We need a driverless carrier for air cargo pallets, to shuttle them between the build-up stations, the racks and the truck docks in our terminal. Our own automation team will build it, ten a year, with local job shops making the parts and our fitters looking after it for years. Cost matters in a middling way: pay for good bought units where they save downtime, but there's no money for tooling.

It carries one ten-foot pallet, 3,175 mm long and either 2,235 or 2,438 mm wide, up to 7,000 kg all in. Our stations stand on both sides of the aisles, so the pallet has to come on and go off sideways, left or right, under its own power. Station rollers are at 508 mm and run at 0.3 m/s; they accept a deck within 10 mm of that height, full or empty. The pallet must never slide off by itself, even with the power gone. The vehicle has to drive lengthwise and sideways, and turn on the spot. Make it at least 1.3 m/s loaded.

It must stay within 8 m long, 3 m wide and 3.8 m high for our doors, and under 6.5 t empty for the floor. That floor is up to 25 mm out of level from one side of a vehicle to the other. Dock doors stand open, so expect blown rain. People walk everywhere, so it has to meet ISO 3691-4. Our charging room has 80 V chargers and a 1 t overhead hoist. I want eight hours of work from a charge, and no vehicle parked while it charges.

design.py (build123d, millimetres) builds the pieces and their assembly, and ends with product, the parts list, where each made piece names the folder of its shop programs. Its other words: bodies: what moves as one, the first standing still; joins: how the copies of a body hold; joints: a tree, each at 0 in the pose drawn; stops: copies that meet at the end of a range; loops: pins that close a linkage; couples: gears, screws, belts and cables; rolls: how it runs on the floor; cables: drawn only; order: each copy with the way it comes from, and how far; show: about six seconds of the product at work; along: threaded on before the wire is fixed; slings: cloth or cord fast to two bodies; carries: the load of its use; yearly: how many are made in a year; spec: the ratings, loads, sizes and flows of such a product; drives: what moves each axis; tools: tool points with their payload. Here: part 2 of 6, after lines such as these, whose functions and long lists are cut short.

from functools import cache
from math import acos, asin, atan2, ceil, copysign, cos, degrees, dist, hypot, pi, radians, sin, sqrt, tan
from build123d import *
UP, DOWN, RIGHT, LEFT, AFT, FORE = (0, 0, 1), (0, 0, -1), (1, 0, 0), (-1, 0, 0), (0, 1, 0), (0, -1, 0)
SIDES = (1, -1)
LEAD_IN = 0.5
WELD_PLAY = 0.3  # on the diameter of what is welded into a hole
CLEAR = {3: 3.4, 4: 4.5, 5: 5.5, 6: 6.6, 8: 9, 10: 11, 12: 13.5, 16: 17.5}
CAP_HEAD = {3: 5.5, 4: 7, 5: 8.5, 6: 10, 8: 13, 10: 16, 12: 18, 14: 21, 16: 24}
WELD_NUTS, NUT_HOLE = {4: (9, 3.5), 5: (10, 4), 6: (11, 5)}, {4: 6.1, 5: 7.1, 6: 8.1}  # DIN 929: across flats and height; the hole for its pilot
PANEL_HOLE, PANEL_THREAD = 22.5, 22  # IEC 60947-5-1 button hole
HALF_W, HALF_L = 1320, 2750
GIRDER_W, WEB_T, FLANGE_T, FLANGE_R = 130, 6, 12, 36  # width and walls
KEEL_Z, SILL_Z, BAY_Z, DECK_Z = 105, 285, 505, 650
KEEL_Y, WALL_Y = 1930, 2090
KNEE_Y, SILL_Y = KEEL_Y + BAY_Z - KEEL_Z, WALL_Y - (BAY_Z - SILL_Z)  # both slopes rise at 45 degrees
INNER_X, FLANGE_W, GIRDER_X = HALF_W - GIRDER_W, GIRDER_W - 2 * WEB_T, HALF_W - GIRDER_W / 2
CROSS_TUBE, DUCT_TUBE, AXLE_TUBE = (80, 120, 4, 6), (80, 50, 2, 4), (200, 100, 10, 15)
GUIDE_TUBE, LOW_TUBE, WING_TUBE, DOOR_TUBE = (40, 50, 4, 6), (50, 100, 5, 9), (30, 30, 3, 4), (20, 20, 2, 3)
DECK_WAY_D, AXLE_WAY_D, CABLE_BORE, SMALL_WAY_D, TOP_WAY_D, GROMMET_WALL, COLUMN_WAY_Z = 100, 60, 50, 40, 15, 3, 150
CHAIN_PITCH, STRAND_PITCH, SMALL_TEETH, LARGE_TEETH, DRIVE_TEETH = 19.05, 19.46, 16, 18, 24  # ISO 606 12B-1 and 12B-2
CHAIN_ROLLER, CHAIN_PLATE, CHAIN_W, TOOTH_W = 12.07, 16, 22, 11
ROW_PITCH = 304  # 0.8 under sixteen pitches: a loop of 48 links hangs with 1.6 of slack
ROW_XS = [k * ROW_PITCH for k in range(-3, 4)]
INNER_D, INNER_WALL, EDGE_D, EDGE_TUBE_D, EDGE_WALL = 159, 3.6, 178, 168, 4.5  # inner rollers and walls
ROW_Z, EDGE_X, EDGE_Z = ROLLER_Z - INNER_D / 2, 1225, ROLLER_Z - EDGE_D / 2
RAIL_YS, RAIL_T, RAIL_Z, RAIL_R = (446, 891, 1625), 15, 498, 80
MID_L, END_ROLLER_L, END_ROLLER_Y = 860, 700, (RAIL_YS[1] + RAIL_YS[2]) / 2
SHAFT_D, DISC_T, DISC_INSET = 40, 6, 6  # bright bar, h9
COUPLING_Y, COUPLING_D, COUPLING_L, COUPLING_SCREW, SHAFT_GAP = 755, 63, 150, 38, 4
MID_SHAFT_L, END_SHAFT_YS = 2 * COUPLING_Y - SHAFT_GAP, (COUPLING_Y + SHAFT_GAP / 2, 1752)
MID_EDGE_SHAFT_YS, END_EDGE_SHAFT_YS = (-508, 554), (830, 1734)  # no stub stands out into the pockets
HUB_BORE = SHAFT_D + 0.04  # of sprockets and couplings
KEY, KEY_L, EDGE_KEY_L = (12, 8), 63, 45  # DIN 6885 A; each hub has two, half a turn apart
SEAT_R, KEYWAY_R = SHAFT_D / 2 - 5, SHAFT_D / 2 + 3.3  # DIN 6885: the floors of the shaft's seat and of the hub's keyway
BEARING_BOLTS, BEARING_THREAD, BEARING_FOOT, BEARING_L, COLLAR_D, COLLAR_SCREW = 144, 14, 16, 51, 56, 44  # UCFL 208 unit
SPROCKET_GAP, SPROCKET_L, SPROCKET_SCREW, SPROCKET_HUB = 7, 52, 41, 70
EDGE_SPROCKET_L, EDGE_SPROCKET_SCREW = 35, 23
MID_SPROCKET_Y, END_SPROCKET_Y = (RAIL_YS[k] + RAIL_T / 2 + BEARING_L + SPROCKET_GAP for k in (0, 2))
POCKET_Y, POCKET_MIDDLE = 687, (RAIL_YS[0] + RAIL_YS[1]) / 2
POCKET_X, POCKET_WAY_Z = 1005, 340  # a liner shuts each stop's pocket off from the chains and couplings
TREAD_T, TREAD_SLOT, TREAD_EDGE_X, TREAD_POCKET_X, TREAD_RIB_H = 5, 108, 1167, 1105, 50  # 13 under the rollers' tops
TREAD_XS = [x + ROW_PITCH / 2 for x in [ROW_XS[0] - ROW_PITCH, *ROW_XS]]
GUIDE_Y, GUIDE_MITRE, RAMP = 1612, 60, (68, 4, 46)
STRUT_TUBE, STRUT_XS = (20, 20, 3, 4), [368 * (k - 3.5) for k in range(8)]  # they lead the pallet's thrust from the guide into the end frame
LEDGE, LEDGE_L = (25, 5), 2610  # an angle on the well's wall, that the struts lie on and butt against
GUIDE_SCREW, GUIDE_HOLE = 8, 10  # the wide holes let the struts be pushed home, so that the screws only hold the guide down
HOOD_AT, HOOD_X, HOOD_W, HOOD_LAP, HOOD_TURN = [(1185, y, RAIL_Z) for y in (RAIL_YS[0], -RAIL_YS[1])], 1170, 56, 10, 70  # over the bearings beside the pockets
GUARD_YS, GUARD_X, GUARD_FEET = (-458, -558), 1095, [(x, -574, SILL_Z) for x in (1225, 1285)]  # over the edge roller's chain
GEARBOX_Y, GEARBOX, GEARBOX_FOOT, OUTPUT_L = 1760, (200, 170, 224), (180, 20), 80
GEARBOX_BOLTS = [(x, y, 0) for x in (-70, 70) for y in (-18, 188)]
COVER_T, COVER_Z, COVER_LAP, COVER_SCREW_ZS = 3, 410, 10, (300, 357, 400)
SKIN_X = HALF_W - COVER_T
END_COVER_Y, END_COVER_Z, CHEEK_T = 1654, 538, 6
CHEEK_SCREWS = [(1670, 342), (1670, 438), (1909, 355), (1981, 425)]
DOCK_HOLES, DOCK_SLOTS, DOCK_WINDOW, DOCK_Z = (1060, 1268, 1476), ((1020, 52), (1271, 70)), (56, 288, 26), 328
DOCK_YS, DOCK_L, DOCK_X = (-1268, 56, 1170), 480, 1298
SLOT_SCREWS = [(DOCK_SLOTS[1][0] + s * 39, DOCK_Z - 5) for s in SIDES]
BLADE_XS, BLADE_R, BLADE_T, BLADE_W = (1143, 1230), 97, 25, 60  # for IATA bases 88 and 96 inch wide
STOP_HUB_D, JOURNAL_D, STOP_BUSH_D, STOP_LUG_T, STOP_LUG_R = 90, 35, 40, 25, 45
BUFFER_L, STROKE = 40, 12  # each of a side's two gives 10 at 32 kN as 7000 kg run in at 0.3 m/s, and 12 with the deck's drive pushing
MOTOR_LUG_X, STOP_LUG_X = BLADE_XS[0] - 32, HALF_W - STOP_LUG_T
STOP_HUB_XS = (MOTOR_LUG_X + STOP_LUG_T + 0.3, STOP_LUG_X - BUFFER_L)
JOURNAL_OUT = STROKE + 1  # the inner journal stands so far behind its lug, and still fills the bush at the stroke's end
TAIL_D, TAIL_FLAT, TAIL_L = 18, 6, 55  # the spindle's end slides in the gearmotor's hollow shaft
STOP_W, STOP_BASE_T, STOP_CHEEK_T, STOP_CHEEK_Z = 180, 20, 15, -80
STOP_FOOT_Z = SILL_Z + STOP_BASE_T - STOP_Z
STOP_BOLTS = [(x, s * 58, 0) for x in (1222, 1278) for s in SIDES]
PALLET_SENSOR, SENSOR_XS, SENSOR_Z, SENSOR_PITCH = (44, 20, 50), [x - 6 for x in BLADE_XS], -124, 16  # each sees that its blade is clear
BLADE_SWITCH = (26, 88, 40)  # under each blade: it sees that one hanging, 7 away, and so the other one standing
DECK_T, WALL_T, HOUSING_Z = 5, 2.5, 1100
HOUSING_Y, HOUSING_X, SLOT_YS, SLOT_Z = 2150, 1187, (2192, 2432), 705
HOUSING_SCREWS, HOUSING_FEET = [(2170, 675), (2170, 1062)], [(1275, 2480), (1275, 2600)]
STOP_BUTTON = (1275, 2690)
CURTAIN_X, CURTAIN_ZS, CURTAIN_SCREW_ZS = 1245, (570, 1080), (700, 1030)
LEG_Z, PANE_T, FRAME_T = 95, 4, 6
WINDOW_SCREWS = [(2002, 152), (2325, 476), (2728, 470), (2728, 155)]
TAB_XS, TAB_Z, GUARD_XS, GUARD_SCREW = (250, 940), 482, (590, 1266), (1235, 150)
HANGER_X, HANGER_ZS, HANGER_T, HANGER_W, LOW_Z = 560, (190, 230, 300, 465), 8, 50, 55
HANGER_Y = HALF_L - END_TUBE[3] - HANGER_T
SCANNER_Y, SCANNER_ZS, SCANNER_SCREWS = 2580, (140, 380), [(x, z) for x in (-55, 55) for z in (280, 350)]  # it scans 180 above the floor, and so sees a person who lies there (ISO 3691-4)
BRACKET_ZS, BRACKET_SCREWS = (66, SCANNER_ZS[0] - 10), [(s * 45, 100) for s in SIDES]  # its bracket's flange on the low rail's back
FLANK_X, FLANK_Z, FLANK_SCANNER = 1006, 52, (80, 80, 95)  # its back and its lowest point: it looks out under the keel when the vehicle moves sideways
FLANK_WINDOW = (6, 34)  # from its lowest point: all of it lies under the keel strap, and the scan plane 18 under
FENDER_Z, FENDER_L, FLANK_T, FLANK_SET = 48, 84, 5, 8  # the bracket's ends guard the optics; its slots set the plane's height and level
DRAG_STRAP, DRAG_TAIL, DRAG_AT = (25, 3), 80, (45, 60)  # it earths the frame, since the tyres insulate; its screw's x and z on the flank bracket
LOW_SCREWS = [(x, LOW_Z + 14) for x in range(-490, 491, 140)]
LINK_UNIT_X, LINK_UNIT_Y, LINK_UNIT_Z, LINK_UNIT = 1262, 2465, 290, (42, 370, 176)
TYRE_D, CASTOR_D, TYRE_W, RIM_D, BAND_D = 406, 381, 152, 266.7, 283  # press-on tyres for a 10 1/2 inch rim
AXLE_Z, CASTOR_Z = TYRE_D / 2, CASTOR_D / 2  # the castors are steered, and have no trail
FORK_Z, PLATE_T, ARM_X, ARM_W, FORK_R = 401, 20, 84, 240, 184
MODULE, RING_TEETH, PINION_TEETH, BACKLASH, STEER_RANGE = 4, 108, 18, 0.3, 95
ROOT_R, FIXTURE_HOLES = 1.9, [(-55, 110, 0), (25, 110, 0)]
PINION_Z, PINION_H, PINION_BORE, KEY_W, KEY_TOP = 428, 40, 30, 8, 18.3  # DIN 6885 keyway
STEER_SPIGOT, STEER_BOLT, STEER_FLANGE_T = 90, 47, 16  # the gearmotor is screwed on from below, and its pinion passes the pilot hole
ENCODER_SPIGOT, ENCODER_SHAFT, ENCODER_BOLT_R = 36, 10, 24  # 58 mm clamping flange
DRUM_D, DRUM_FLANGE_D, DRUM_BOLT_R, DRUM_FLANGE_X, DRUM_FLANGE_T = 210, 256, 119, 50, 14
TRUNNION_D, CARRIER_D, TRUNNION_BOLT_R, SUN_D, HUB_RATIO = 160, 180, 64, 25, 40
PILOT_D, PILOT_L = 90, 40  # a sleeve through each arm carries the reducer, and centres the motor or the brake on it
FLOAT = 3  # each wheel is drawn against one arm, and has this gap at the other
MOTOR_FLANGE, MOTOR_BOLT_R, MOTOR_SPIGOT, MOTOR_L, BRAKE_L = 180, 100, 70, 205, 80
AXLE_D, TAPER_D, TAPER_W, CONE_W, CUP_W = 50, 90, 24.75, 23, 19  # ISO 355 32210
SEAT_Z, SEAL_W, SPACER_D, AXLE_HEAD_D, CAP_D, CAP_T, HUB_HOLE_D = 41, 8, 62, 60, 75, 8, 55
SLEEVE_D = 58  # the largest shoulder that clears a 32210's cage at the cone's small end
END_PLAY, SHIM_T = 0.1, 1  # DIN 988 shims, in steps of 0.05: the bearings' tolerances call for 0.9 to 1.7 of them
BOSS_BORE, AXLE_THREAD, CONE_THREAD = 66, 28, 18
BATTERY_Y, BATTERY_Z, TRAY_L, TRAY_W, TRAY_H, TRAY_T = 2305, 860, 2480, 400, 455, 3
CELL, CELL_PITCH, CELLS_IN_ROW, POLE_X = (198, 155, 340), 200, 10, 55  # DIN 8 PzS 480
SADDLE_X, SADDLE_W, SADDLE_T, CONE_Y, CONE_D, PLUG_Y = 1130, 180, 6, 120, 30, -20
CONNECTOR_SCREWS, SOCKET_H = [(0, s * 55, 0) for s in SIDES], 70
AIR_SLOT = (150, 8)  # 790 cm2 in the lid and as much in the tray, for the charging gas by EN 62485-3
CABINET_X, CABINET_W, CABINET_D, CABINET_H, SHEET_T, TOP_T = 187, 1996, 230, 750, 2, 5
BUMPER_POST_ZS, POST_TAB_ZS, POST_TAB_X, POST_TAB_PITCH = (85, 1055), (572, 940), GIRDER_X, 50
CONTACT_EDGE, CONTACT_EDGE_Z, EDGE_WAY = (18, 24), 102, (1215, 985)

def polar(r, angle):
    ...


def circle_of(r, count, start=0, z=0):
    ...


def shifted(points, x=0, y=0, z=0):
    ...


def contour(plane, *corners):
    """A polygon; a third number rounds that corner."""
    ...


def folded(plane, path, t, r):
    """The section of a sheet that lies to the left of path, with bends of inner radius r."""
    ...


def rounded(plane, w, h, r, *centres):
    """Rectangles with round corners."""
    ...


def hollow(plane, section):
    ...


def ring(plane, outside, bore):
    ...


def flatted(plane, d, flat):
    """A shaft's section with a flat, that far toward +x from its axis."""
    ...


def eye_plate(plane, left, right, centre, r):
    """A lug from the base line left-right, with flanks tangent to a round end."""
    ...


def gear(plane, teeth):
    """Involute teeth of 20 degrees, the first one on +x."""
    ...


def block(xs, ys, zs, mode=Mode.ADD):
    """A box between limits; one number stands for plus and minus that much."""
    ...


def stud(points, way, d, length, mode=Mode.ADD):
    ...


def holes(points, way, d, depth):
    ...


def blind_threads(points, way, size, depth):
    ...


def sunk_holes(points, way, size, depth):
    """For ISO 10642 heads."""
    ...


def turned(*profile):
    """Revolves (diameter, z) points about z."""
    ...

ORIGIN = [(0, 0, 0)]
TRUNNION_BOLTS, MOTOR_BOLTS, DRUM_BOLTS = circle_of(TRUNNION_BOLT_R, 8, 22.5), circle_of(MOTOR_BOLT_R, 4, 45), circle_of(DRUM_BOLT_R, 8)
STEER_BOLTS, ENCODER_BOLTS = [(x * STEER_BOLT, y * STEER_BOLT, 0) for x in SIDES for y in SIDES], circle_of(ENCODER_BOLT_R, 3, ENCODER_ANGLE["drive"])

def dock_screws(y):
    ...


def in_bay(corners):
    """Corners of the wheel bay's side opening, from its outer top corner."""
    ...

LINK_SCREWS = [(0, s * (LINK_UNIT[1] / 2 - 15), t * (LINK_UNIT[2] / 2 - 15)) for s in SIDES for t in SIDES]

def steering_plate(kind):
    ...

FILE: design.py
def drive_arm(bolted):
    """A fork's two arms are bored in line after welding."""
    with BuildPart() as arm:
        with BuildSketch():
            Circle(ARM_W / 2)
            Rectangle(ARM_W, FORK_Z - AXLE_Z, align=(Align.CENTER, Align.MIN))
        extrude(amount=PLATE_T)
        holes(ORIGIN, UP, PILOT_D, PLATE_T)
        holes(MOTOR_BOLTS, UP, 12, PLATE_T)
        holes(FIXTURE_HOLES, UP, CLEAR[6], PLATE_T)
        if bolted:
            sunk_holes(shifted(TRUNNION_BOLTS, z=PLATE_T), DOWN, 12, PLATE_T)
    return arm.part


@cache
def make_fork_arm():
    return drive_arm(True)


@cache
def make_brake_arm():
    return drive_arm(False)


@cache
def make_pilot_sleeve():
    """A light press in its arm, and trapped behind the motor's or the brake's flange; its nose slides in the trunnion."""
    d, nose, bore = PILOT_D + 0.02, PILOT_D - 0.04, MOTOR_SPIGOT
    with BuildPart() as sleeve:
        turned((bore + 1, 0), (d - 1, 0), (d, -LEAD_IN), (d, 2 - PLATE_T), (nose, 1 - PLATE_T), (nose, 1 - PILOT_L), (nose - 2, -PILOT_L),
               (bore, -PILOT_L), (bore, -LEAD_IN))
        blind_threads(circle_of((PILOT_D + bore) / 4, 2, 90), DOWN, 5, 10)  # to draw it out
    return sleeve.part


def tyre(d):
    half = TYRE_W / 2
    with BuildPart() as cushion:
        turned((BAND_D, -half), (d, 8 - half, 10), (d, half - 8, 10), (BAND_D, half))
    return cushion.part


@cache
def make_tyre_band():
    return plain_ring(BAND_D, RIM_D, TYRE_W)  # drawn as stretched on its rim: it is sold 0.3 under size


@cache
def make_drive_tyre():
    return tyre(TYRE_D)


@cache
def make_wheel_rim():
    d, bore, half = RIM_D + 0.08, DRUM_D + 0.05, TYRE_W / 2
    with BuildPart() as rim:
        turned((bore, -half), (d - 2, -half), (d, 1 - half), (d, half - 1), (d - 2, half), (DRUM_FLANGE_D + 1, half), (DRUM_FLANGE_D + 1, DRUM_FLANGE_X),
               (bore + 2, DRUM_FLANGE_X), (bore, DRUM_FLANGE_X - 1))
        blind_threads(shifted(DRUM_BOLTS, z=DRUM_FLANGE_X), DOWN, 10, 20)
    return rim.part


@cache
def make_reducer_drum():
    half, top, bore = TYRE_W / 2, DRUM_FLANGE_X + DRUM_FLANGE_T, TRUNNION_D + 0.1
    race = [(bore, half), (bore, 50), (CARRIER_D + 0.1, 50), (CARRIER_D + 0.1, 20), (SUN_D + 0.1, 20)]
    with BuildPart() as drum:
        turned((bore, -half), (DRUM_D, -half), (DRUM_D, DRUM_FLANGE_X), (DRUM_FLANGE_D, DRUM_FLANGE_X), (DRUM_FLANGE_D, top), (DRUM_D, top), (DRUM_D, half),
               *race, *[(d, -z) for d, z in race[:0:-1]])
        holes(shifted(DRUM_BOLTS, z=top), DOWN, CLEAR[10], DRUM_FLANGE_T)
    return drum.part


def trunnion(gap):
    """An end of the planet carrier, from the arm's inner face."""
    with BuildPart() as end:
        turned((SUN_D + 0.1, 20.1 - ARM_X), (CARRIER_D, 20.1 - ARM_X), (CARRIER_D, 49.9 - ARM_X), (TRUNNION_D, 49.9 - ARM_X), (TRUNNION_D, -gap - 2), (TRUNNION_D - 4, -gap),
               (PILOT_D + 2, -gap), (PILOT_D, -gap - 1), (PILOT_D, PLATE_T - PILOT_L - 1), (SUN_D + 0.1, PLATE_T - PILOT_L - 1))
        if not gap:
            holes(TRUNNION_BOLTS, DOWN, 12, 26)
    return end.part


@cache
def make_reducer_trunnion():
    return trunnion(0)


@cache
def make_floating_trunnion():
    return trunnion(FLOAT)


FACE_X = ARM_X + PLATE_T


def splined(z, length, d=SUN_D - 5, mode=Mode.ADD):  # a sliding spline, drawn as a hexagon
    with BuildSketch(Plane.XY.offset(z)) as sketch:
        RegularPolygon(d / 2, 6)
    extrude(sketch.sketch, length, mode=mode)


SUN_END, SPLINE_L = ARM_X - FLOAT - 1, 30


@cache
def make_sun_shaft():
    with BuildPart() as shaft:
        Cylinder(SUN_D / 2, 2 * SUN_END)
        for s in SIDES:
            splined(s * SUN_END, -s * SPLINE_L, mode=Mode.SUBTRACT)
    return shaft.part


def flanged_case(d, length, room_d, room_l):
    """A motor or brake housing with a square flange on z = 0 and a room for what turns."""
    extrude(rounded(Plane.XY, MOTOR_FLANGE, MOTOR_FLANGE, 18), 15)
    stud(ORIGIN, UP, d, length)
    stud(ORIGIN, DOWN, MOTOR_SPIGOT - 0.04, 4)
    holes(MOTOR_BOLTS, UP, CLEAR[12], 15)
    holes([(0, 0, -4)], UP, 35.1, 24)
    holes([(0, 0, 20)], UP, room_d, room_l)


@cache
def make_traction_stator():
    with BuildPart() as stator:
        flanged_case(170, MOTOR_L, 101, 160)
        block(45, (70, 112), (55, 135))  # terminal box
    return stator.part


def rotor(d, length):
    nose = SUN_END - FACE_X
    with BuildPart() as part:
        turned((0, nose), (SUN_D, nose), (SUN_D, -4), (35, -4), (35, 20.1), (d, 20.1), (d, 19.9 + length), (0, 19.9 + length))
        splined(nose, 2 - SPLINE_L)
    return part.part


@cache
def make_traction_rotor():
    return rotor(100, 160)


PICKUP_SCREWS, STUB_D, STUB_FLAT, STUB_L = circle_of(36, 2), 12, 5, 22  # the brake's shaft stands out into the encoder


@cache
def make_brake_body():
    with BuildPart() as brake:
        flanged_case(168, BRAKE_L, 141, 26)
        holes(ORIGIN, UP, STUB_D + 1, BRAKE_L)
        holes(shifted(PICKUP_SCREWS, z=BRAKE_L), DOWN, 4, 12)
        block(15, (75, 98), (35, 65))  # plug
    return brake.part


@cache
def make_brake_disc():
    with BuildPart() as disc:
        add(rotor(140, 26))
        stud(ORIGIN, UP, STUB_D, BRAKE_L)
        extrude(flatted(Plane.XY.offset(BRAKE_L), STUB_D, STUB_FLAT), STUB_L)
    return disc.part


@cache
def make_wheel_encoder():
    with BuildPart() as encoder:
        turned((0, 0), (84, 0), (84, 4), (58, 4), (58, 30, 3), (0, 30))
        holes(ORIGIN, UP, 24.1, STUB_L + 2.1)
        holes(PICKUP_SCREWS, UP, CLEAR[4], 4)
    return encoder.part


@cache
def make_encoder_rotor():
    with BuildPart() as hub:
        stud([(0, 0, 0.5)], UP, 24, STUB_L + 1.5)
        extrude(flatted(Plane.XY, STUB_D + 0.02, STUB_FLAT + 0.01), STUB_L + 2, mode=Mode.SUBTRACT)
    return hub.part


@cache
def make_steering_gearmotor():
    with BuildPart() as case:
        extrude(rounded(Plane.XY, 116, 116, 14), -STEER_FLANGE_T)
        stud(ORIGIN, DOWN, 100, 125)
        stud([(0, 0, -115)], DOWN, 108, 175)
        block(18, (-72, -50), (-200, -150))  # plug
        stud(ORIGIN, UP, STEER_SPIGOT - 0.04, 8)
        holes([(0, 0, 8)], DOWN, 40.1, 68)
        holes(STEER_BOLTS, DOWN, CLEAR[8], STEER_FLANGE_T)
    return case.part


@cache
def make_steering_output():
    seat, top = PINION_Z - FORK_Z, PINION_Z + PINION_H - FORK_Z - 0.5
    with BuildPart() as shaft:
        turned((0, -59.9), (40, -59.9), (40, seat), (PINION_BORE - 0.02, seat), (PINION_BORE - 0.02, top), (0, top))
        block((10, KEY_TOP - 0.3), KEY_W / 2 - 0.02, (seat + 2, top - 2))
        holes([(0, 0, top)], DOWN, 8, 20)
    return shaft.part


@cache
def make_steering_pinion():
    with BuildPart() as pinion:
        extrude(gear(Plane.XY, PINION_TEETH), PINION_H, dir=UP)
        holes(ORIGIN, UP, PINION_BORE, PINION_H)
        block((0, KEY_TOP), KEY_W / 2, (0, PINION_H), Mode.SUBTRACT)
    return pinion.part


@cache
def make_pinion_washer():
    with BuildPart() as washer:
        extrude(ring(Plane.XY, 46, CLEAR[8]), 3)
    return washer.part


@cache
def make_steering_encoder():
    with BuildPart() as encoder:
        turned((0, -70), (58, -70), (58, 0), (ENCODER_SPIGOT - 0.04, 0), (ENCODER_SPIGOT - 0.04, 10), (ENCODER_SHAFT + 0.1, 10), (ENCODER_SHAFT + 0.1, -20), (0, -20))
        holes(ENCODER_BOLTS, DOWN, 4, 12)
    return encoder.part


ENCODER_GEAR_Z, ENCODER_GEAR_H, ENCODER_HUB_D, ENCODER_HUB_H, ENCODER_SCREW_Z = 439, 10, 26, 17, 14  # its top face's height; the rest from there down
ENCODER_FLAT = 4


@cache
def make_encoder_shaft():
    with BuildPart() as shaft:
        stud([(0, 0, -19.9)], UP, ENCODER_SHAFT - 0.02, 31.9)
        extrude(flatted(Plane.XY.offset(12), ENCODER_SHAFT - 0.02, ENCODER_FLAT), 18)  # 20 beyond the spigot
    return shaft.part


@cache
def make_encoder_gear():
    with BuildPart() as wheel:
        extrude(gear(Plane.XY, PINION_TEETH), ENCODER_GEAR_H, dir=UP)
        stud(ORIGIN, UP, ENCODER_HUB_D, ENCODER_GEAR_H + ENCODER_HUB_H)
        holes(ORIGIN, UP, ENCODER_SHAFT, ENCODER_GEAR_H + ENCODER_HUB_H)
        holes([(0, 0, ENCODER_SCREW_Z)], RIGHT, 4, ENCODER_HUB_D / 2)
    return wheel.part


# ---- Castors ----

@cache
def make_castor_plate():
    return steering_plate("castor")


def castor_arm(bore):
    """A fork's two arms are bored in line after welding."""
    with BuildPart() as arm:
        extrude(eye_plate(Plane.XY, (-ARM_W / 2, FORK_Z - CASTOR_Z), (ARM_W / 2, FORK_Z - CASTOR_Z), (0, 0), 55), PLATE_T, dir=UP)
        holes(ORIGIN, UP, bore, PLATE_T)
        holes(FIXTURE_HOLES, UP, CLEAR[6], PLATE_T)
    return arm.part


@cache
def make_castor_arm():
    return castor_arm(AXLE_D)


@cache
def make_floating_arm():
    return castor_arm(AXLE_HEAD_D)


@cache
def make_castor_tyre():
    return tyre(CASTOR_D)


@cache
def make_castor_hub():
    d, seat, half = RIM_D + 0.08, TAPER_D - 0.06, TYRE_W / 2
    side = [(d, half - 1), (d - 2, half), (TAPER_D + 2, half), (seat, half - 1), (seat, SEAT_Z), (80, SEAT_Z)]
    with BuildPart() as hub:
        turned(*side, *[(d, -z) for d, z in side[::-1]])
        holes(circle_of(90, 8, z=half), DOWN, HUB_HOLE_D, TYRE_W)
    return hub.part


def plain_ring(outside, bore, length):
    with BuildPart() as part:
        extrude(ring(Plane.XY, outside, bore), length)
    return part.part


@cache
def make_bearing_cup():
    with BuildPart() as cup:
        turned((72.1, 0), (TAPER_D, 0), (TAPER_D, CUP_W), (80.1, CUP_W), (72.1, TAPER_W - CONE_W))
    return cup.part


@cache
def make_bearing_cone():
    with BuildPart() as cone:
        turned((AXLE_D, TAPER_W - CONE_W), (72, TAPER_W - CONE_W), (80, CUP_W), (SPACER_D + 4, TAPER_W), (AXLE_D, TAPER_W))
    return cone.part


@cache
def make_hub_seal():
    return plain_ring(TAPER_D, SPACER_D, SEAL_W)


CONE_Z = SEAT_Z + TAPER_W - CONE_W + END_PLAY / 2


def axle_sleeve(d, length):
    with BuildPart() as sleeve:
        turned((AXLE_D + 0.1, 0), (d - 2, 0), (d, 1), (d, length), (AXLE_D + 0.1, length))
    return sleeve.part


@cache
def make_axle_spacer():
    return axle_sleeve(SPACER_D, ARM_X - CONE_Z - CONE_W)


@cache
def make_bearing_sleeve():
    """The axle's bolt clamps the cones on two of these, and never through the rollers. The shims lie between the two, clear of the cages.
    They are chosen for each hub, until a dial shows 0.05 to 0.15 of end play with the bolt tight."""
    return axle_sleeve(SLEEVE_D, CONE_Z - SHIM_T / 2)


@cache
def make_bearing_shims():
    return plain_ring(SPACER_D, AXLE_D + 0.1, SHIM_T)  # drawn as one


@cache
def make_castor_axle():
    """From its shoulder, which draws the bearings against one arm; its head slides in the other."""
    d, head, top, length = AXLE_D - 0.02, AXLE_HEAD_D - 0.04, FLOAT + PLATE_T + 2, ARM_X + FACE_X - 1
    with BuildPart() as axle:
        turned((0, top), (head - 2, top), (head, top - 1), (head, LEAD_IN), (head - 1, 0), (d, 0), (d, 2 - length), (d - 4, -length), (0, -length))
        blind_threads([(0, 0, -length)], UP, 16, AXLE_THREAD)
    return axle.part


# ---- Roller deck ----

@cache
def make_middle_tube():
    return plain_ring(INNER_D, INNER_D - 2 * INNER_WALL, MID_L)


@cache
def make_end_tube():
    return plain_ring(INNER_D, INNER_D - 2 * INNER_WALL, END_ROLLER_L)


@cache
def make_middle_edge_tube():
    return plain_ring(EDGE_TUBE_D, EDGE_TUBE_D - 2 * EDGE_WALL, MID_L)


@cache
def make_end_edge_tube():
    return plain_ring(EDGE_TUBE_D, EDGE_TUBE_D - 2 * EDGE_WALL, END_ROLLER_L)


@cache
def make_middle_lagging():
    return plain_ring(EDGE_D, EDGE_TUBE_D + 0.1, MID_L)


@cache
def make_end_lagging():
    return plain_ring(EDGE_D, EDGE_TUBE_D + 0.1, END_ROLLER_L)


def roller_disc(bore):
    with BuildPart() as disc:
        extrude(ring(Plane.XY, bore - WELD_PLAY, SHAFT_D + WELD_PLAY), DISC_T)
        holes([(bore / 3, 0, 0)], UP, 9, DISC_T)  # vent for welding
    return disc.part


@cache
def make_roller_disc():
    return roller_disc(INNER_D - 2 * INNER_WALL)


@cache
def make_edge_disc():
    return roller_disc(EDGE_TUBE_D - 2 * EDGE_WALL)


# Keyseats, from the middle of the roller: their middle and length
MID_SEATS = [(s * z, KEY_L) for s in SIDES for z in (MID_SPROCKET_Y + SPROCKET_L / 2, COUPLING_Y - COUPLING_SCREW)]
END_SEATS = [(y - END_ROLLER_Y, KEY_L) for y in (END_SPROCKET_Y + SPROCKET_L / 2, COUPLING_Y + COUPLING_SCREW)]
MID_EDGE_SEATS, END_EDGE_SEATS = ([(y + EDGE_SPROCKET_L / 2, EDGE_KEY_L)] for y in (MID_SPROCKET_Y, END_SPROCKET_Y - END_ROLLER_Y))


def keyseats(seats):
    for s in SIDES:
        with BuildSketch(Plane.YZ.offset(s * SEAT_R)) as sketch:
            for z, length in seats:
                with Locations((0, z)):
                    SlotOverall(length, KEY[0], rotation=90)
        extrude(sketch.sketch, s * KEY[1], mode=Mode.SUBTRACT)


def keyed_bore(start, length):
    holes([(0, 0, start)], UP, HUB_BORE, length)
    block(KEYWAY_R, KEY[0] / 2, (start, start + length), Mode.SUBTRACT)


def roller_shaft(ends, seats, middle=0):
    with BuildPart() as shaft:
        stud([(0, 0, ends[0] - middle)], UP, SHAFT_D, ends[1] - ends[0])
        chamfer(shaft.edges().filter_by(GeomType.CIRCLE), LEAD_IN)
        keyseats(seats)
    return shaft.part


@cache
def make_middle_shaft():
    return roller_shaft((-MID_SHAFT_L / 2, MID_SHAFT_L / 2), MID_SEATS)


@cache
def make_end_shaft():
    return roller_shaft(END_SHAFT_YS, END_SEATS, END_ROLLER_Y)


@cache
def make_middle_edge_shaft():
    return roller_shaft(MID_EDGE_SHAFT_YS, MID_EDGE_SEATS)


@cache
def make_end_edge_shaft():
    return roller_shaft(END_EDGE_SHAFT_YS, END_EDGE_SEATS, END_ROLLER_Y)


@cache
def make_coupling_sleeve():
    """Bored right through in one chucking. It slides back along the middle shaft, to let an end roller out."""
    half = COUPLING_L / 2
    end = [(HUB_BORE, half - LEAD_IN), (HUB_BORE + 2 * LEAD_IN, half), (COUPLING_D - 2, half), (COUPLING_D, half - 1)]
    with BuildPart() as sleeve:
        turned(*end, *[(d, -z) for d, z in end[::-1]])
        keyed_bore(-half, COUPLING_L)
        holes([(0, 0, s * COUPLING_SCREW) for s in SIDES], AFT, 8, COUPLING_D / 2)
    return sleeve.part


@cache
def make_bearing_housing():
    with BuildPart() as housing:
        extrude(contour(Plane.XY, (-102, 0, 15), (0, -58, 50), (102, 0, 15), (0, 58, 50)), BEARING_FOOT)
        stud(ORIGIN, UP, 94, 36)
        holes(ORIGIN, UP, COLLAR_D + 0.1, 36)
        holes(circle_of(BEARING_BOLTS / 2, 2), UP, BEARING_THREAD + 2, BEARING_FOOT)
    return housing.part


@cache
def make_bearing_insert():
    with BuildPart() as insert:
        extrude(ring(Plane.XY.offset(2), COLLAR_D, SHAFT_D), BEARING_L - 2)
        holes([(0, 0, COLLAR_SCREW)], AFT, 8, COLLAR_D / 2)
    return insert.part


def pitch_radius(teeth):
    return CHAIN_PITCH / 2 / sin(pi / teeth)


def sprocket(teeth, strands, length=SPROCKET_L, screw=SPROCKET_SCREW):
    r, step = pitch_radius(teeth), 360 / teeth
    flanks = [(r - CHAIN_ROLLER / 2, -0.38), (r, -0.18), (r + 6, -0.07), (r + 6, 0.07), (r, 0.18), (r - CHAIN_ROLLER / 2, 0.38)]
    with BuildPart() as wheel:
        for strand in range(strands):
            extrude(contour(Plane.XY.offset(strand * STRAND_PITCH), *[polar(radius, (k + part) * step) for k in range(teeth) for radius, part in flanks]), TOOTH_W)
        stud(ORIGIN, UP, SPROCKET_HUB, length)
        keyed_bore(0, length)
        holes([(0, 0, screw)], AFT, 8, SPROCKET_HUB / 2)
    return wheel.part


@cache
def make_small_sprocket():
    return sprocket(SMALL_TEETH, 1)


@cache
def make_row_sprocket():
    return sprocket(SMALL_TEETH, 2)


@cache
def make_large_sprocket():
    return sprocket(LARGE_TEETH, 1, EDGE_SPROCKET_L, EDGE_SPROCKET_SCREW)


@cache
def make_drive_sprocket():
    return sprocket(DRIVE_TEETH, 2)


def chain_loop(z, span, near, far):
    """What a chain encloses round two wheels of those radii."""
    lean = degrees(asin((far - near) / span))
    ends = [[Vector(x, 0) + Vector(polar(r, s * (90 + lean))) for s in SIDES] for x, r in ((0, near), (span, far))]
    with BuildSketch(Plane.XY.offset(z)) as sketch:
        with BuildLine():
            ThreePointArc(ends[0][0], (-near, 0), ends[0][1])
            ThreePointArc(ends[1][0], (span + far, 0), ends[1][1])
            for a, b in zip(*ends):
                Line(a, b)
        make_face()
    return sketch.sketch


def chain(span, strands, *teeth):  # the links are drawn as one band that straddles the teeth
    near, far = map(pitch_radius, teeth)
    spread = (strands - 1) * STRAND_PITCH / 2
    with BuildPart() as band:
        extrude(chain_loop(0, span, near + CHAIN_PLATE / 2, far + CHAIN_PLATE / 2), spread + CHAIN_W / 2, both=True)
        extrude(chain_loop(0, span, near - CHAIN_PLATE / 2, far - CHAIN_PLATE / 2), spread + CHAIN_W / 2, both=True, mode=Mode.SUBTRACT)
        for strand in range(strands):
            extrude(chain_loop(strand * STRAND_PITCH - spread, span, near + 6.2, far + 6.2), TOOTH_W / 2 + 0.3, both=True, mode=Mode.SUBTRACT)
    return band.part


@cache
def make_row_chain():
    return chain(ROW_PITCH, 2, SMALL_TEETH, SMALL_TEETH)


@cache
def make_drive_chain():
    return chain(ROW_PITCH, 2, DRIVE_TEETH, DRIVE_TEETH)


@cache
def make_edge_chain():
    return chain(hypot(EDGE_X - ROW_XS[-1], EDGE_Z - ROW_Z), 1, SMALL_TEETH, LARGE_TEETH)  # 50 links hang with 2.2 of slack


@cache
def make_deck_gearmotor():
    w, d, h = GEARBOX
    with BuildPart() as case:
        extrude(rounded(Plane.XZ, w, h, 25), -d)
        block(GEARBOX_FOOT[0] / 2, (-35, d + 35), (-h / 2, GEARBOX_FOOT[1] - h / 2))
        stud([(0, d / 2, 10)], LEFT, 176, 440)  # motor
        stud([(-440, d / 2, 10)], LEFT, 160, 90)  # brake and fan cowl
        block((-300, -190), (d / 2 - 50, d / 2 + 50), (80, 140))  # terminal box
        holes([(0, -10, 0)], AFT, SHAFT_D + 0.1, 130)
        holes(shifted(GEARBOX_BOLTS, z=-h / 2), UP, CLEAR[12], GEARBOX_FOOT[1])
    return case.part


@cache
def make_deck_output():
    """From its sprocket's face."""
    with BuildPart() as shaft:
        stud([(0, 0, GEARBOX_Y - OUTPUT_L - END_SPROCKET_Y)], UP, SHAFT_D, OUTPUT_L + 119.9)
        keyseats([(SPROCKET_L / 2, KEY_L)])
    return shaft.part


TREAD_HALF, TREAD_L = ROW_PITCH / 2 - 1, END_COVER_Y + COVER_LAP
TREAD_SCREW_YS = [s * y for y in RAIL_YS[:2] for s in SIDES]

def tread(outer):
    with BuildPart() as plate:
        block((-TREAD_HALF, TREAD_EDGE_X - TREAD_XS[-1] if outer else TREAD_HALF), TREAD_L, (0, TREAD_T))
        for x in (-ROW_PITCH / 2,) if outer else (-ROW_PITCH / 2, ROW_PITCH / 2):
            extrude(rounded(Plane.XY, TREAD_SLOT, MID_L + 10, 5, (x, 0)), TREAD_T, mode=Mode.SUBTRACT)
            extrude(rounded(Plane.XY, TREAD_SLOT, END_ROLLER_L + 10, 5, (x, -END_ROLLER_Y), (x, END_ROLLER_Y)), TREAD_T, mode=Mode.SUBTRACT)
        if outer:
            middle = (RAIL_YS[0] + RAIL_YS[1]) / 2
            extrude(rounded(Plane.XY, 200, RAIL_YS[1] - RAIL_YS[0] - RAIL_T, 10, *[(TREAD_POCKET_X + 100 - TREAD_XS[-1], s * middle) for s in SIDES]), TREAD_T, mode=Mode.SUBTRACT)
        sunk_holes([(0, y, TREAD_T) for y in TREAD_SCREW_YS], DOWN, 6, TREAD_T)
        holes([(0, s * RAIL_YS[2], 0) for s in SIDES], UP, GUIDE_HOLE, TREAD_T)
    return plate.part


@cache
def make_inner_tread():
    return tread(False)


@cache
def make_outer_tread():
    return tread(True)


def tread_rib(length):
    half = length / 2
    with BuildPart() as rib:
        extrude(contour(Plane.YZ, (-half, 0), (-half, -15), (80 - half, -TREAD_RIB_H), (half - 80, -TREAD_RIB_H), (half, -15), (half, 0)), TREAD_T / 2, both=True)
    return rib.part


@cache
def make_middle_tread_rib():
    return tread_rib(MID_L)


@cache
def make_end_tread_rib():
    return tread_rib(END_ROLLER_L)


FLARE_L = GUIDE_TUBE[0] * tan(radians(GUIDE_MITRE))


@cache
def make_pallet_guide():
    w, h = GUIDE_TUBE[:2]
    with BuildPart() as guide:
        extrude(hollow(Plane.YZ, GUIDE_TUBE), HALF_W, both=True)
        flare = contour(Plane.XY, (-HALF_W, w / 2), (FLARE_L - HALF_W, -w / 2), (HALF_W - FLARE_L, -w / 2), (HALF_W, w / 2))
        extrude(flare, h, both=True, mode=Mode.INTERSECT)
        screws = [(x, RAIL_YS[2] - GUIDE_Y - w / 2, h / 2) for x in TREAD_XS]
        holes(screws, DOWN, GUIDE_HOLE, h)
        holes(screws, DOWN, CAP_HEAD[GUIDE_SCREW] + 1, h / 2)  # the heads pass through to the lower wall
    return guide.part


@cache
def make_guide_ramp():
    """Closes the guide's mitred end, and leads the pallet in."""
    length, t, h = RAMP
    with BuildPart() as ramp:
        extrude(rounded(Plane.XZ, length, h, 3), t)
    return ramp.part


STRUT_L = WALL_Y - WALL_T - LEDGE[1] - GUIDE_Y - GUIDE_TUBE[0]


@cache
def make_guide_strut():
    """It carries the well's end cover too."""
    with BuildPart() as strut:
        extrude(hollow(Plane.XZ, STRUT_TUBE), -STRUT_L)
    return strut.part


@cache
def make_bearing_hood():
    """From its screw; it follows the rail's round corner."""
    reach = RAIL_R * tan(radians(HOOD_TURN / 2))
    corner = Vector(SKIN_X - RAIL_R + reach - HOOD_AT[0][0], 0)
    tail = corner + Vector(polar(reach + 10, -HOOD_TURN))
    with BuildPart() as hood:
        extrude(folded(Plane.XZ.offset(HOOD_LAP), [(HOOD_X - HOOD_AT[0][0], 0), (corner.X, 0), (tail.X, tail.Y)], SHEET_T, RAIL_R), -HOOD_W)
        holes(ORIGIN, UP, CLEAR[6], SHEET_T)
    return hood.part


GUARD_TOP = RAIL_Z - SILL_Z - 1


@cache
def make_guard_hood():
    with BuildPart() as hood:
        extrude(folded(Plane.XZ, [(0, 2 * SHEET_T + 1), (0, GUARD_TOP), (GUARD_X - HALF_W, GUARD_TOP)], SHEET_T, RAIL_R - SHEET_T), GUARD_YS[1] + SHEET_T - GUARD_YS[0])
    return hood.part


@cache
def make_guard_side():
    t, back = SHEET_T, POCKET_X + 1 - HALF_W
    with BuildPart() as side:
        extrude(folded(Plane.YZ, [(0, GUARD_TOP), (0, t), (-30, t)], t, t), back)
        extrude(contour(Plane.XZ, (0, 0), (0, GUARD_TOP, RAIL_R), (back, GUARD_TOP), (back, 0)), 30, both=True, mode=Mode.INTERSECT)
        holes(shifted(GUARD_FEET, -HALF_W, -GUARD_YS[1], -SILL_Z), UP, CLEAR[6], t)
    return side.part


POCKET_WAYS = (32, -(STOP_W + PALLET_SENSOR[1]) / 2)  # from the spindle: the gearmotor's cable, and the sensors'


def pocket_liner(side):
    """Back wall and floor, from rail to rail. side: 1 for the pocket at +y; at -y the edge roller's chain passes into its guard."""
    t, span, floor, top = SHEET_T, RAIL_YS[1] - RAIL_YS[0], -CROSS_TUBE[3] - 8, RAIL_Z - SILL_Z - 2
    with BuildPart() as liner:
        extrude(folded(Plane.XZ, [(-t, top), (-t, floor), (INNER_X - POCKET_X, floor)], t, t), (span - CROSS_TUBE[0]) / 2, both=True)
        block((-t, 0), (span - RAIL_T) / 2, (0, top))
        holes([(0, side * (POCKET_Y - POCKET_MIDDLE) + y, POCKET_WAY_Z - SILL_Z) for y in POCKET_WAYS], LEFT, TOP_WAY_D, t)
        extrude(rounded(Plane.XY.offset(floor), 120, 8, 3, *[(95, y) for y in range(-75, 76, 25)]), t, mode=Mode.SUBTRACT)  # drains
        if side < 0:
            extrude(rounded(Plane.YZ, CHAIN_W + 12, 270, 8, (POCKET_MIDDLE - MID_SPROCKET_Y - TOOTH_W / 2, top)), -t, mode=Mode.SUBTRACT)
    return liner.part


@cache
def make_pocket_liner():
    return pocket_liner(1)


@cache
def make_chain_pocket_liner():
    return pocket_liner(-1)


# ---- Load stops ----

# In a lug: y and z
LUG_SCREWS = [(s * (STOP_W - STOP_CHEEK_T) / 2, z, 0) for s in SIDES for z in (STOP_FOOT_Z + 14, STOP_CHEEK_Z - 14)]
LUG_FIXTURE_HOLES, STOP_MOTOR_SCREWS = [(s * 30, STOP_CHEEK_Z - 30, 0) for s in SIDES], circle_of(32.5, 4, 45)
SENSOR_EYE, SENSOR_SCREWS = 10, [(25, 0, 5 + s * SENSOR_PITCH / 2) for s in SIDES]  # between the lug's screws


@cache
def make_stop_base():
    with BuildPart() as base:
        extrude(rounded(Plane.XY, GIRDER_W, STOP_W + 16, 5), STOP_BASE_T)
        holes(shifted(STOP_BOLTS, -GIRDER_X), UP, CLEAR[16], STOP_BASE_T)
    return base.part


def spindle_lug(t):
    half = STOP_W / 2
    extrude(eye_plate(Plane.XY, (-half, STOP_CHEEK_Z), (half, STOP_CHEEK_Z), (0, 0), STOP_LUG_R), t, dir=UP)
    block(half, (STOP_FOOT_Z, STOP_CHEEK_Z), (0, t))
    holes(ORIGIN, UP, STOP_BUSH_D, t)


@cache
def make_stop_lug():
    with BuildPart() as lug:
        spindle_lug(STOP_LUG_T)
        holes(LUG_FIXTURE_HOLES, UP, CLEAR[6], STOP_LUG_T)
    return lug.part


@cache
def make_motor_lug():
    with BuildPart() as lug:
        spindle_lug(STOP_LUG_T)
        holes(LUG_SCREWS, UP, CLEAR[8], STOP_LUG_T)
        sunk_holes(shifted(STOP_MOTOR_SCREWS, z=STOP_LUG_T), DOWN, 6, STOP_LUG_T)
        extrude(rounded(Plane.XY, 100, 65, 20, (0, STOP_CHEEK_Z - 22)), STOP_LUG_T, mode=Mode.SUBTRACT)
    return lug.part


@cache
def make_stop_cheek():
    near, half = MOTOR_LUG_X + STOP_LUG_T - GIRDER_X, STOP_CHEEK_T / 2
    with BuildPart() as cheek:
        block((near, STOP_LUG_X - GIRDER_X), half, (STOP_FOOT_Z, STOP_CHEEK_Z))
        blind_threads([(near, 0, z) for y, z, _ in LUG_SCREWS if y > 0], RIGHT, 8, 17)
        for x in SENSOR_XS:
            holes(shifted(SENSOR_SCREWS, x - GIRDER_X, -half, SENSOR_Z), AFT, CLEAR[6], STOP_CHEEK_T)
    return cheek.part


# The spindle's half section, from the motor lug's back
TAIL_END = -JOURNAL_OUT - TAIL_L
SPINDLE = [(0, TAIL_END), (TAIL_D - 2, TAIL_END), (TAIL_D - 0.04, TAIL_END + 1), (TAIL_D - 0.04, -JOURNAL_OUT), (JOURNAL_D - 2, -JOURNAL_OUT), (JOURNAL_D - 0.1, -STROKE),
           *[(d, x - MOTOR_LUG_X) for d, x in (
               (JOURNAL_D - 0.1, STOP_HUB_XS[0]), (STOP_BUSH_D, STOP_HUB_XS[0]), (STOP_BUSH_D, BLADE_XS[0] - 4), (STOP_HUB_D, BLADE_XS[0] - 4),
               (STOP_HUB_D, STOP_HUB_XS[1]), (JOURNAL_D - 0.1, STOP_HUB_XS[1]), (JOURNAL_D - 0.1, HALF_W - 1), (JOURNAL_D - 2, HALF_W), (0, HALF_W))]]


@cache
def make_stop_hub():
    with BuildPart() as hub:
        turned(*SPINDLE)
        block((TAIL_FLAT, TAIL_D), TAIL_D, (TAIL_END, -JOURNAL_OUT - 2), Mode.SUBTRACT)
    return hub.part


@cache
def make_stop_bush():
    d, bore = STOP_BUSH_D + 0.07, JOURNAL_D + 0.07  # pressing closes the bore by 0.07
    with BuildPart() as bush:
        turned((bore + 1, 0), (d - 1, 0), (d, 1), (d, STOP_LUG_T), (bore + 1, STOP_LUG_T), (bore, STOP_LUG_T - LEAD_IN), (bore, LEAD_IN))
    return bush.part


@cache
def make_stop_blade():
    half = BLADE_W / 2
    with BuildPart() as blade:
        extrude(contour(Plane.XY, (-half, 24), (half, 24), (half, BLADE_R, 10), (-half, BLADE_R, 10)), BLADE_T)
        holes(ORIGIN, UP, STOP_HUB_D, BLADE_T)
    return blade.part


@cache
def make_stop_buffer():
    return plain_ring(STOP_HUB_D, JOURNAL_D + 0.5, BUFFER_L)


@cache
def make_stop_gearmotor():
    """From the face that lies on the lug."""
    with BuildPart() as case:
        extrude(rounded(Plane.XY, 96, 76, 12, (10, 0)), -75)
        stud([(POCKET_WAYS[0], -38, -44)], FORE, 58, 115)  # motor
        holes(ORIGIN, DOWN, 30.1, 73)
        holes(ORIGIN, DOWN, JOURNAL_D + 1, JOURNAL_OUT + 2)  # the recess in its output flange
        holes(STOP_MOTOR_SCREWS, DOWN, 6, 12)
    return case.part


@cache
def make_stop_output():
    with BuildPart() as shaft:
        stud([(0, 0, -JOURNAL_OUT - 3)], DOWN, 30, 56.9)
        extrude(flatted(Plane.XY, TAIL_D, TAIL_FLAT + 0.03), -73, mode=Mode.SUBTRACT)
    return shaft.part


@cache
def make_pallet_sensor():
    """Its beam rises on x = 0."""
    w, d, h = PALLET_SENSOR
    with BuildPart() as sensor:
        block((-SENSOR_EYE, w - SENSOR_EYE), (-d, 0), h / 2)
        stud([(0, -d / 2, h / 2)], UP, 14, 2)
        holes(SENSOR_SCREWS, FORE, CLEAR[6], d)
    return sensor.part


@cache
def make_blade_switch():
    """In its pallet sensor's frame, but from the cheek's inner face; the same two screws hold both."""
    (w, length, h), x = BLADE_SWITCH, SENSOR_SCREWS[0][0]
    with BuildPart() as switch:
        block((x - w / 2, x + w / 2), (0, length), (-h / 2, h / 2 - 1))
        stud([(x, STOP_W / 2 - STOP_CHEEK_T, 0)], UP, w - 2, h / 2)
        holes(SENSOR_SCREWS, AFT, 6, 12)
    return switch.part


# ---- Covers, housings and panes ----

def side_cover(y0, y1, rails, windows, tapped=()):
    """Lies in the vehicle's side, with z = 0 on the girder."""
    top, middle = COVER_Z - SILL_Z, (y0 + y1) / 2
    with BuildPart() as cover:
        with BuildSketch(Plane.YZ):
            add(contour(Plane.XY, (y0 - middle, 1), (y1 - middle, 1), (y1 - middle, top + 8, 3), (y1 - middle - 30, top + 8), (y1 - middle - 38, top),
                        (y0 - middle + 28, top), (y0 - middle + 20, top + 8), (y0 - middle, top + 8, 3)))
            for y, z, w, h, r in windows:
                with Locations((y - middle, z - SILL_Z)):
                    RectangleRounded(w, h, r, mode=Mode.SUBTRACT) if r else Circle(w / 2, mode=Mode.SUBTRACT)
        extrude(amount=COVER_T)
        holes([(0, y - middle, z - SILL_Z) for y in rails for z in COVER_SCREW_ZS], RIGHT, CLEAR[6], COVER_T)
        if tapped:
            holes([(0, y - middle, z - SILL_Z) for y, z in tapped], RIGHT, 4, COVER_T)
    return cover.part


COVER_YS = (RAIL_YS[1] - COVER_LAP, END_COVER_Y - 2)


@cache
def make_middle_cover():
    y, w, h = DOCK_WINDOW
    return side_cover(-RAIL_YS[0] - COVER_LAP, RAIL_YS[0] + COVER_LAP, (-RAIL_YS[0], RAIL_YS[0]), [(y, DOCK_Z, w, h, 3)])


@cache
def make_slotted_cover():
    return side_cover(*COVER_YS, RAIL_YS[1:], [(y, DOCK_Z - 5, 36, h, 14) for y, h in DOCK_SLOTS], SLOT_SCREWS)


@cache
def make_holed_cover():
    return side_cover(-COVER_YS[1], -COVER_YS[0], [-y for y in RAIL_YS[1:]], [(-y, DOCK_Z, 46, 46, 0) for y in DOCK_HOLES])


@cache
def make_docking_sensor():
    with BuildPart() as bar:
        block(13, DOCK_L / 2, (0, 62))
        block(13, DOCK_L / 2 + 20, (0, 4))
        holes(shifted(dock_screws(0), -DOCK_X, z=-SILL_Z), UP, CLEAR[6], 4)
    return bar.part


@cache
def make_well_end_cover():
    length, drop, t = WALL_Y - WALL_T - 2 - END_COVER_Y, SILL_Z + 2 - END_COVER_Z, COVER_T
    with BuildPart() as cover:
        extrude(folded(Plane.XZ, [(HALF_W, drop), (HALF_W, 0), (-HALF_W, 0), (-HALF_W, drop)], t, t), -length)
        slope = SILL_Y - END_COVER_Y - 10
        extrude(contour(Plane.YZ, (slope, drop), (length + 1, drop), (length + 1, drop + length + 1 - slope)), HALF_W, both=True, mode=Mode.SUBTRACT)
        for s in SIDES:
            holes([(s * HALF_W, y - END_COVER_Y, z - END_COVER_Z) for y, z in CHEEK_SCREWS], (-s, 0, 0), CLEAR[6], t)
    return cover.part


@cache
def make_right_housing():
    """From its outer lower corner."""
    t, h, w, back, gap = COVER_T, HOUSING_Z - DECK_Z, HALF_W - HOUSING_X, HOUSING_Y - HALF_L, 7
    slot = [y - HALF_L for y in SLOT_YS]
    with BuildPart() as housing:
        extrude(folded(Plane.XY.offset(gap), [(0, back), (0, 0), (-w, 0)], t, t), h - 2 * gap)
        extrude(folded(Plane.XZ.offset(gap + t), [(-65, 0), (0, 0), (0, h), (-w, h)], t, t), -slot[1] - gap - t)
        block((-t, 0), (back, slot[1] - t), (1, gap))
        block((-w, TRAY_L / 2 + 8 - HALF_W), (slot[1], BATTERY_Y + TRAY_W / 2 + 10 - HALF_L), (h - t, h), Mode.SUBTRACT)
        block((-t, 0), tuple(slot), (SLOT_Z - DECK_Z, h), Mode.SUBTRACT)
        holes([(0, y - HALF_L, z - DECK_Z) for y, z in HOUSING_SCREWS], LEFT, CLEAR[6], t)
        holes([(x - HALF_W, y - HALF_L, 0) for x, y in HOUSING_FEET], UP, CLEAR[6], t)
        holes([(POST_TAB_X - HALF_W, 0, POST_TAB_ZS[1] - DECK_Z + s * POST_TAB_PITCH / 2) for s in SIDES], FORE, NUT_HOLE[6], t)
        holes([(EDGE_WAY[0] - HALF_W, 0, EDGE_WAY[1] - DECK_Z)], FORE, TOP_WAY_D, t)
        holes([(STOP_BUTTON[0] - HALF_W, STOP_BUTTON[1] - HALF_L, h)], DOWN, PANEL_HOLE, t)
    return housing.part


@cache
def make_left_housing():
    with BuildPart() as housing:
        add(mirror(make_right_housing(), Plane.YZ, mode=Mode.PRIVATE))
    return housing.part


@cache
def make_stop_button():
    with BuildPart() as button:
        turned((0, -55), (20, -55), (20, -16), (PANEL_THREAD, -16), (PANEL_THREAD, 0), (30, 0), (30, 10), (22, 10), (22, 16), (40, 16), (40, 30, 6), (0, 30))
    return button.part


@cache
def make_bezel_nut():
    with BuildPart() as nut:
        turned((PANEL_THREAD, 0), (30, 0), (30, 3), (27, 5), (PANEL_THREAD, 5))
    return nut.part


@cache
def make_light_curtain():
    with BuildPart() as bar:
        extrude(rounded(Plane.XY.offset(CURTAIN_ZS[0] - DECK_Z), 52, 20, 4, (0, -10)), CURTAIN_ZS[1] - CURTAIN_ZS[0])
        extrude(rounded(Plane.XY.offset(CURTAIN_ZS[0] - DECK_Z), 52, 26, 4, (0, -13)), 76)
        stud([(0, -26, CURTAIN_ZS[0] + 28 - DECK_Z)], FORE, 26, 3)  # lens
        holes([(0, 0, z - DECK_Z) for z in CURTAIN_SCREW_ZS], FORE, CLEAR[5], 20)
        holes([(0, -8, z - DECK_Z) for z in CURTAIN_SCREW_ZS], FORE, 11, 12)
    return bar.part


@cache
def make_type_plate():
    with BuildPart() as plate:
        extrude(rounded(Plane.XZ, 80, 112, 4), 1)
    return plate.part


@cache
def make_window_pane():
    corners = [(KEEL_Y + 32, KEEL_Z + 26), (KNEE_Y - 2, BAY_Z - 8, 30), (HALF_L - 2, BAY_Z - 8, 5), (HALF_L - 2, KEEL_Z + 26, 5)]
    with BuildPart() as pane:
        extrude(contour(Plane.YZ, *in_bay(corners)), PANE_T / 2, both=True)
        holes([(-PANE_T / 2, *c) for c in in_bay(WINDOW_SCREWS)], RIGHT, 8, PANE_T)
    return pane.part


@cache
def make_middle_guard():
    with BuildPart() as pane:
        extrude(rounded(Plane.XZ, 2 * HANGER_X - HANGER_W - 10, 250, 5, (0, -105)), PANE_T / 2, both=True)
        holes([(s * TAB_XS[0], -PANE_T / 2, 0) for s in SIDES], AFT, 8, PANE_T)
    return pane.part


@cache
def make_side_guard():
    x0, x1 = (x - TAB_XS[1] for x in GUARD_XS)
    with BuildPart() as pane:
        extrude(rounded(Plane.XZ, x1 - x0, 390, 5, ((x0 + x1) / 2, -175)), PANE_T / 2, both=True)
        holes([(0, -PANE_T / 2, 0), (GUARD_SCREW[0] - TAB_XS[1], -PANE_T / 2, GUARD_SCREW[1] - TAB_Z)], AFT, 8, PANE_T)
    return pane.part


@cache
def make_link_unit():
    d, w, h = LINK_UNIT
    with BuildPart() as unit:
        extrude(rounded(Plane.YZ, w, h, 8), 5)
        extrude(rounded(Plane.YZ, w - 60, h, 8), d - 4)
        extrude(rounded(Plane.YZ, w - 100, 40, 4, (0, -42), (0, 42)), d)
        holes(LINK_SCREWS, RIGHT, CLEAR[6], 5)
    return unit.part


@cache
def make_low_rail():
    with BuildPart() as rail:
        extrude(hollow(Plane.YZ, LOW_TUBE), HANGER_X, both=True)
        holes([(x, -LOW_TUBE[0] / 2, z - LOW_Z - LOW_TUBE[1] / 2) for x, z in BRACKET_SCREWS], AFT, 6, LOW_TUBE[2])
        holes([(x, LOW_TUBE[0] / 2, z - LOW_Z - LOW_TUBE[1] / 2) for x, z in LOW_SCREWS], FORE, 4, LOW_TUBE[2])
    return rail.part


@cache
def make_rail_slide():
    with BuildPart() as slide:
        block(HANGER_W / 2, (0, HANGER_T), (10, BAY_Z - 8 - LOW_Z))
        with BuildSketch(Plane.XZ):
            with Locations((0, (HANGER_ZS[0] + HANGER_ZS[-1]) / 2 - LOW_Z)):
                SlotCenterToCenter(HANGER_ZS[-1] - HANGER_ZS[0] + 10, CLEAR[8], rotation=90)
        extrude(amount=-HANGER_T, mode=Mode.SUBTRACT)
    return slide.part


LOW_Y = HANGER_Y + 2 * HANGER_T + LOW_TUBE[0] / 2
LOW_TOP = LOW_Z + LOW_TUBE[1]


@cache
def make_scanner_bracket():
    t, back, face = CHEEK_T, SCANNER_Y - LOW_Y, -LOW_TUBE[0] / 2
    foot, shelf = (z - LOW_TOP for z in BRACKET_ZS)
    with BuildPart() as bracket:
        extrude(folded(Plane.YZ, [(back - t, SCANNER_ZS[1] - LOW_TOP - 5), (back - t, shelf), (face - t, shelf), (face - t, foot)], t, 8), 75, both=True)
        holes([(x, face, z - LOW_TOP) for x, z in BRACKET_SCREWS], FORE, CLEAR[6], t)
        holes([(x, back, z - LOW_TOP) for x, z in SCANNER_SCREWS], FORE, CLEAR[6], t)
    return bracket.part


SCANNER_FEET = [(x, 0, z - SCANNER_ZS[0]) for x, z in SCANNER_SCREWS]
FLANK_FEET = [(0, s * 28, 70) for s in SIDES]
FLANK_HALF = RAIL_YS[0] - CROSS_TUBE[0] / 2
DRAG_SCREW = (DRAG_AT[0], FLANK_HALF, DRAG_AT[1])


@cache
def make_flank_bracket():
    """In the scanner's frame. It spans the two middle cross members; its ends reach past and below the optics, outside their field."""
    half, low, top = FLANK_HALF, FENDER_Z - FLANK_Z, SILL_Z - CROSS_TUBE[1] + 45 - FLANK_Z
    with BuildPart() as bracket:
        extrude(folded(Plane.XY.offset(low), [(FENDER_L, half), (-FLANK_T, half), (-FLANK_T, -half), (FENDER_L, -half)], FLANK_T, 8), top - low)
        extrude(rounded(Plane.YZ, 2 * half - 100, 2 * (top - FLANK_SCANNER[2]), 30, (0, top)), -FLANK_T, mode=Mode.SUBTRACT)
        with BuildSketch(Plane.YZ):
            with Locations(*[p[1:] for p in FLANK_FEET]):
                SlotCenterToCenter(FLANK_SET, CLEAR[5], rotation=90)
        extrude(amount=-FLANK_T, mode=Mode.SUBTRACT)
        holes([DRAG_SCREW], FORE, 5, FLANK_T)
    return bracket.part


@cache
def make_antistatic_strap():
    """From its eyelet; its tail trails on the floor."""
    (w, t), floor = DRAG_STRAP, -FLANK_Z - DRAG_AT[1]
    with BuildPart() as strap:
        extrude(folded(Plane.YZ, [(0, w / 2), (0, floor), (DRAG_TAIL, floor)], t, DRAG_TAIL / 2), w / 2, both=True)
        holes(ORIGIN, AFT, CLEAR[5], t)
    return strap.part


@cache
def make_flank_scanner():
    """It hangs head down, and looks toward +x."""
    (d, w, h), (low, high) = FLANK_SCANNER, FLANK_WINDOW
    with BuildPart() as scanner:
        extrude(rounded(Plane.XY.offset(high), d, w, 6, (d / 2, 0)), h - high)
        with Locations((d / 2, 0, low)):
            Cone(28, 36, high - low, align=(Align.CENTER, Align.CENTER, Align.MIN))
        stud([(d / 2, 0, 0)], UP, 60, low)
        holes(FLANK_FEET, RIGHT, 5, 10)
    return scanner.part


@cache
def make_safety_scanner():
    h = SCANNER_ZS[1] - SCANNER_ZS[0]
    with BuildPart() as scanner:
        with Locations((0, 78, 0)):
            Cone(50, 68, 80, align=(Align.CENTER, Align.CENTER, Align.MIN))  # the optics hang downward
        stud([(0, 78, 80)], UP, 155, 65)
        block(77.5, (0, 78), (80, h))
        holes(SCANNER_FEET, AFT, 6, 12)
    return scanner.part


# ---- Batteries ----

LINER_T, LINER_W, LINER_H, LINER_R = 3, 323, 353, 3  # an acid-tight tub round the cells, to 10 above their lids
SEAL_T, SEAL_GAP = 2, 1.6  # the gasket under the socket, free and squeezed
WELL_L, CELL_Z = CELLS_IN_ROW * CELL_PITCH + 4 + 2 * LINER_T, TRAY_T + LINER_T
POLE_H, LINK_T, LUG_L = 20, 10, 35
POLE_Z, TRAY_WAY_D = CELL_Z + CELL[2] + POLE_H, 25
TRAY_WAYS = [(0, s * (CELL[1] / 2 + 1), POLE_Z + LINK_T / 2) for s in SIDES]
PACKER_TUBE = (35, 35, 2, 4)


def tray_vents(y):
    extrude(rounded(Plane.XZ.offset(-y), 125, 32, 6, *[(s * (TRAY_L / 2 - 190), TRAY_H - 38) for s in SIDES]), TRAY_T, both=True, mode=Mode.SUBTRACT)


@cache
def make_battery_tray():
    half = TRAY_W / 2
    with BuildPart() as tray:
        extrude(folded(Plane.YZ, [(-half, TRAY_H), (-half, 0), (half, 0)], TRAY_T, TRAY_T), TRAY_L / 2 - TRAY_T, both=True)
        holes([(s * SADDLE_X, CONE_Y, 0) for s in SIDES], UP, CONE_D + 2, TRAY_T)
        holes(shifted(CONNECTOR_SCREWS, -SADDLE_X, PLUG_Y), UP, CLEAR[6], TRAY_T)
        extrude(rounded(Plane.XY, 74, 40, 12, (-SADDLE_X, PLUG_Y)), TRAY_T, mode=Mode.SUBTRACT)
        tray_vents(-half)
    return tray.part


@cache
def make_tray_side():
    with BuildPart() as side:
        block(TRAY_L / 2 - TRAY_T, (-TRAY_T, 0), (TRAY_T, TRAY_H))
        tray_vents(0)
        extrude(rounded(Plane.XZ, *AIR_SLOT, 3, *[(x, z) for x in range(-850, 851, 170) for z in range(366, 442, 15)]), TRAY_T, mode=Mode.SUBTRACT)
    return side.part


@cache
def make_tray_end():
    with BuildPart() as end:
        extrude(rounded(Plane.YZ, TRAY_W, TRAY_H, 2 * TRAY_T, (0, TRAY_H / 2)), -TRAY_T)
    return end.part
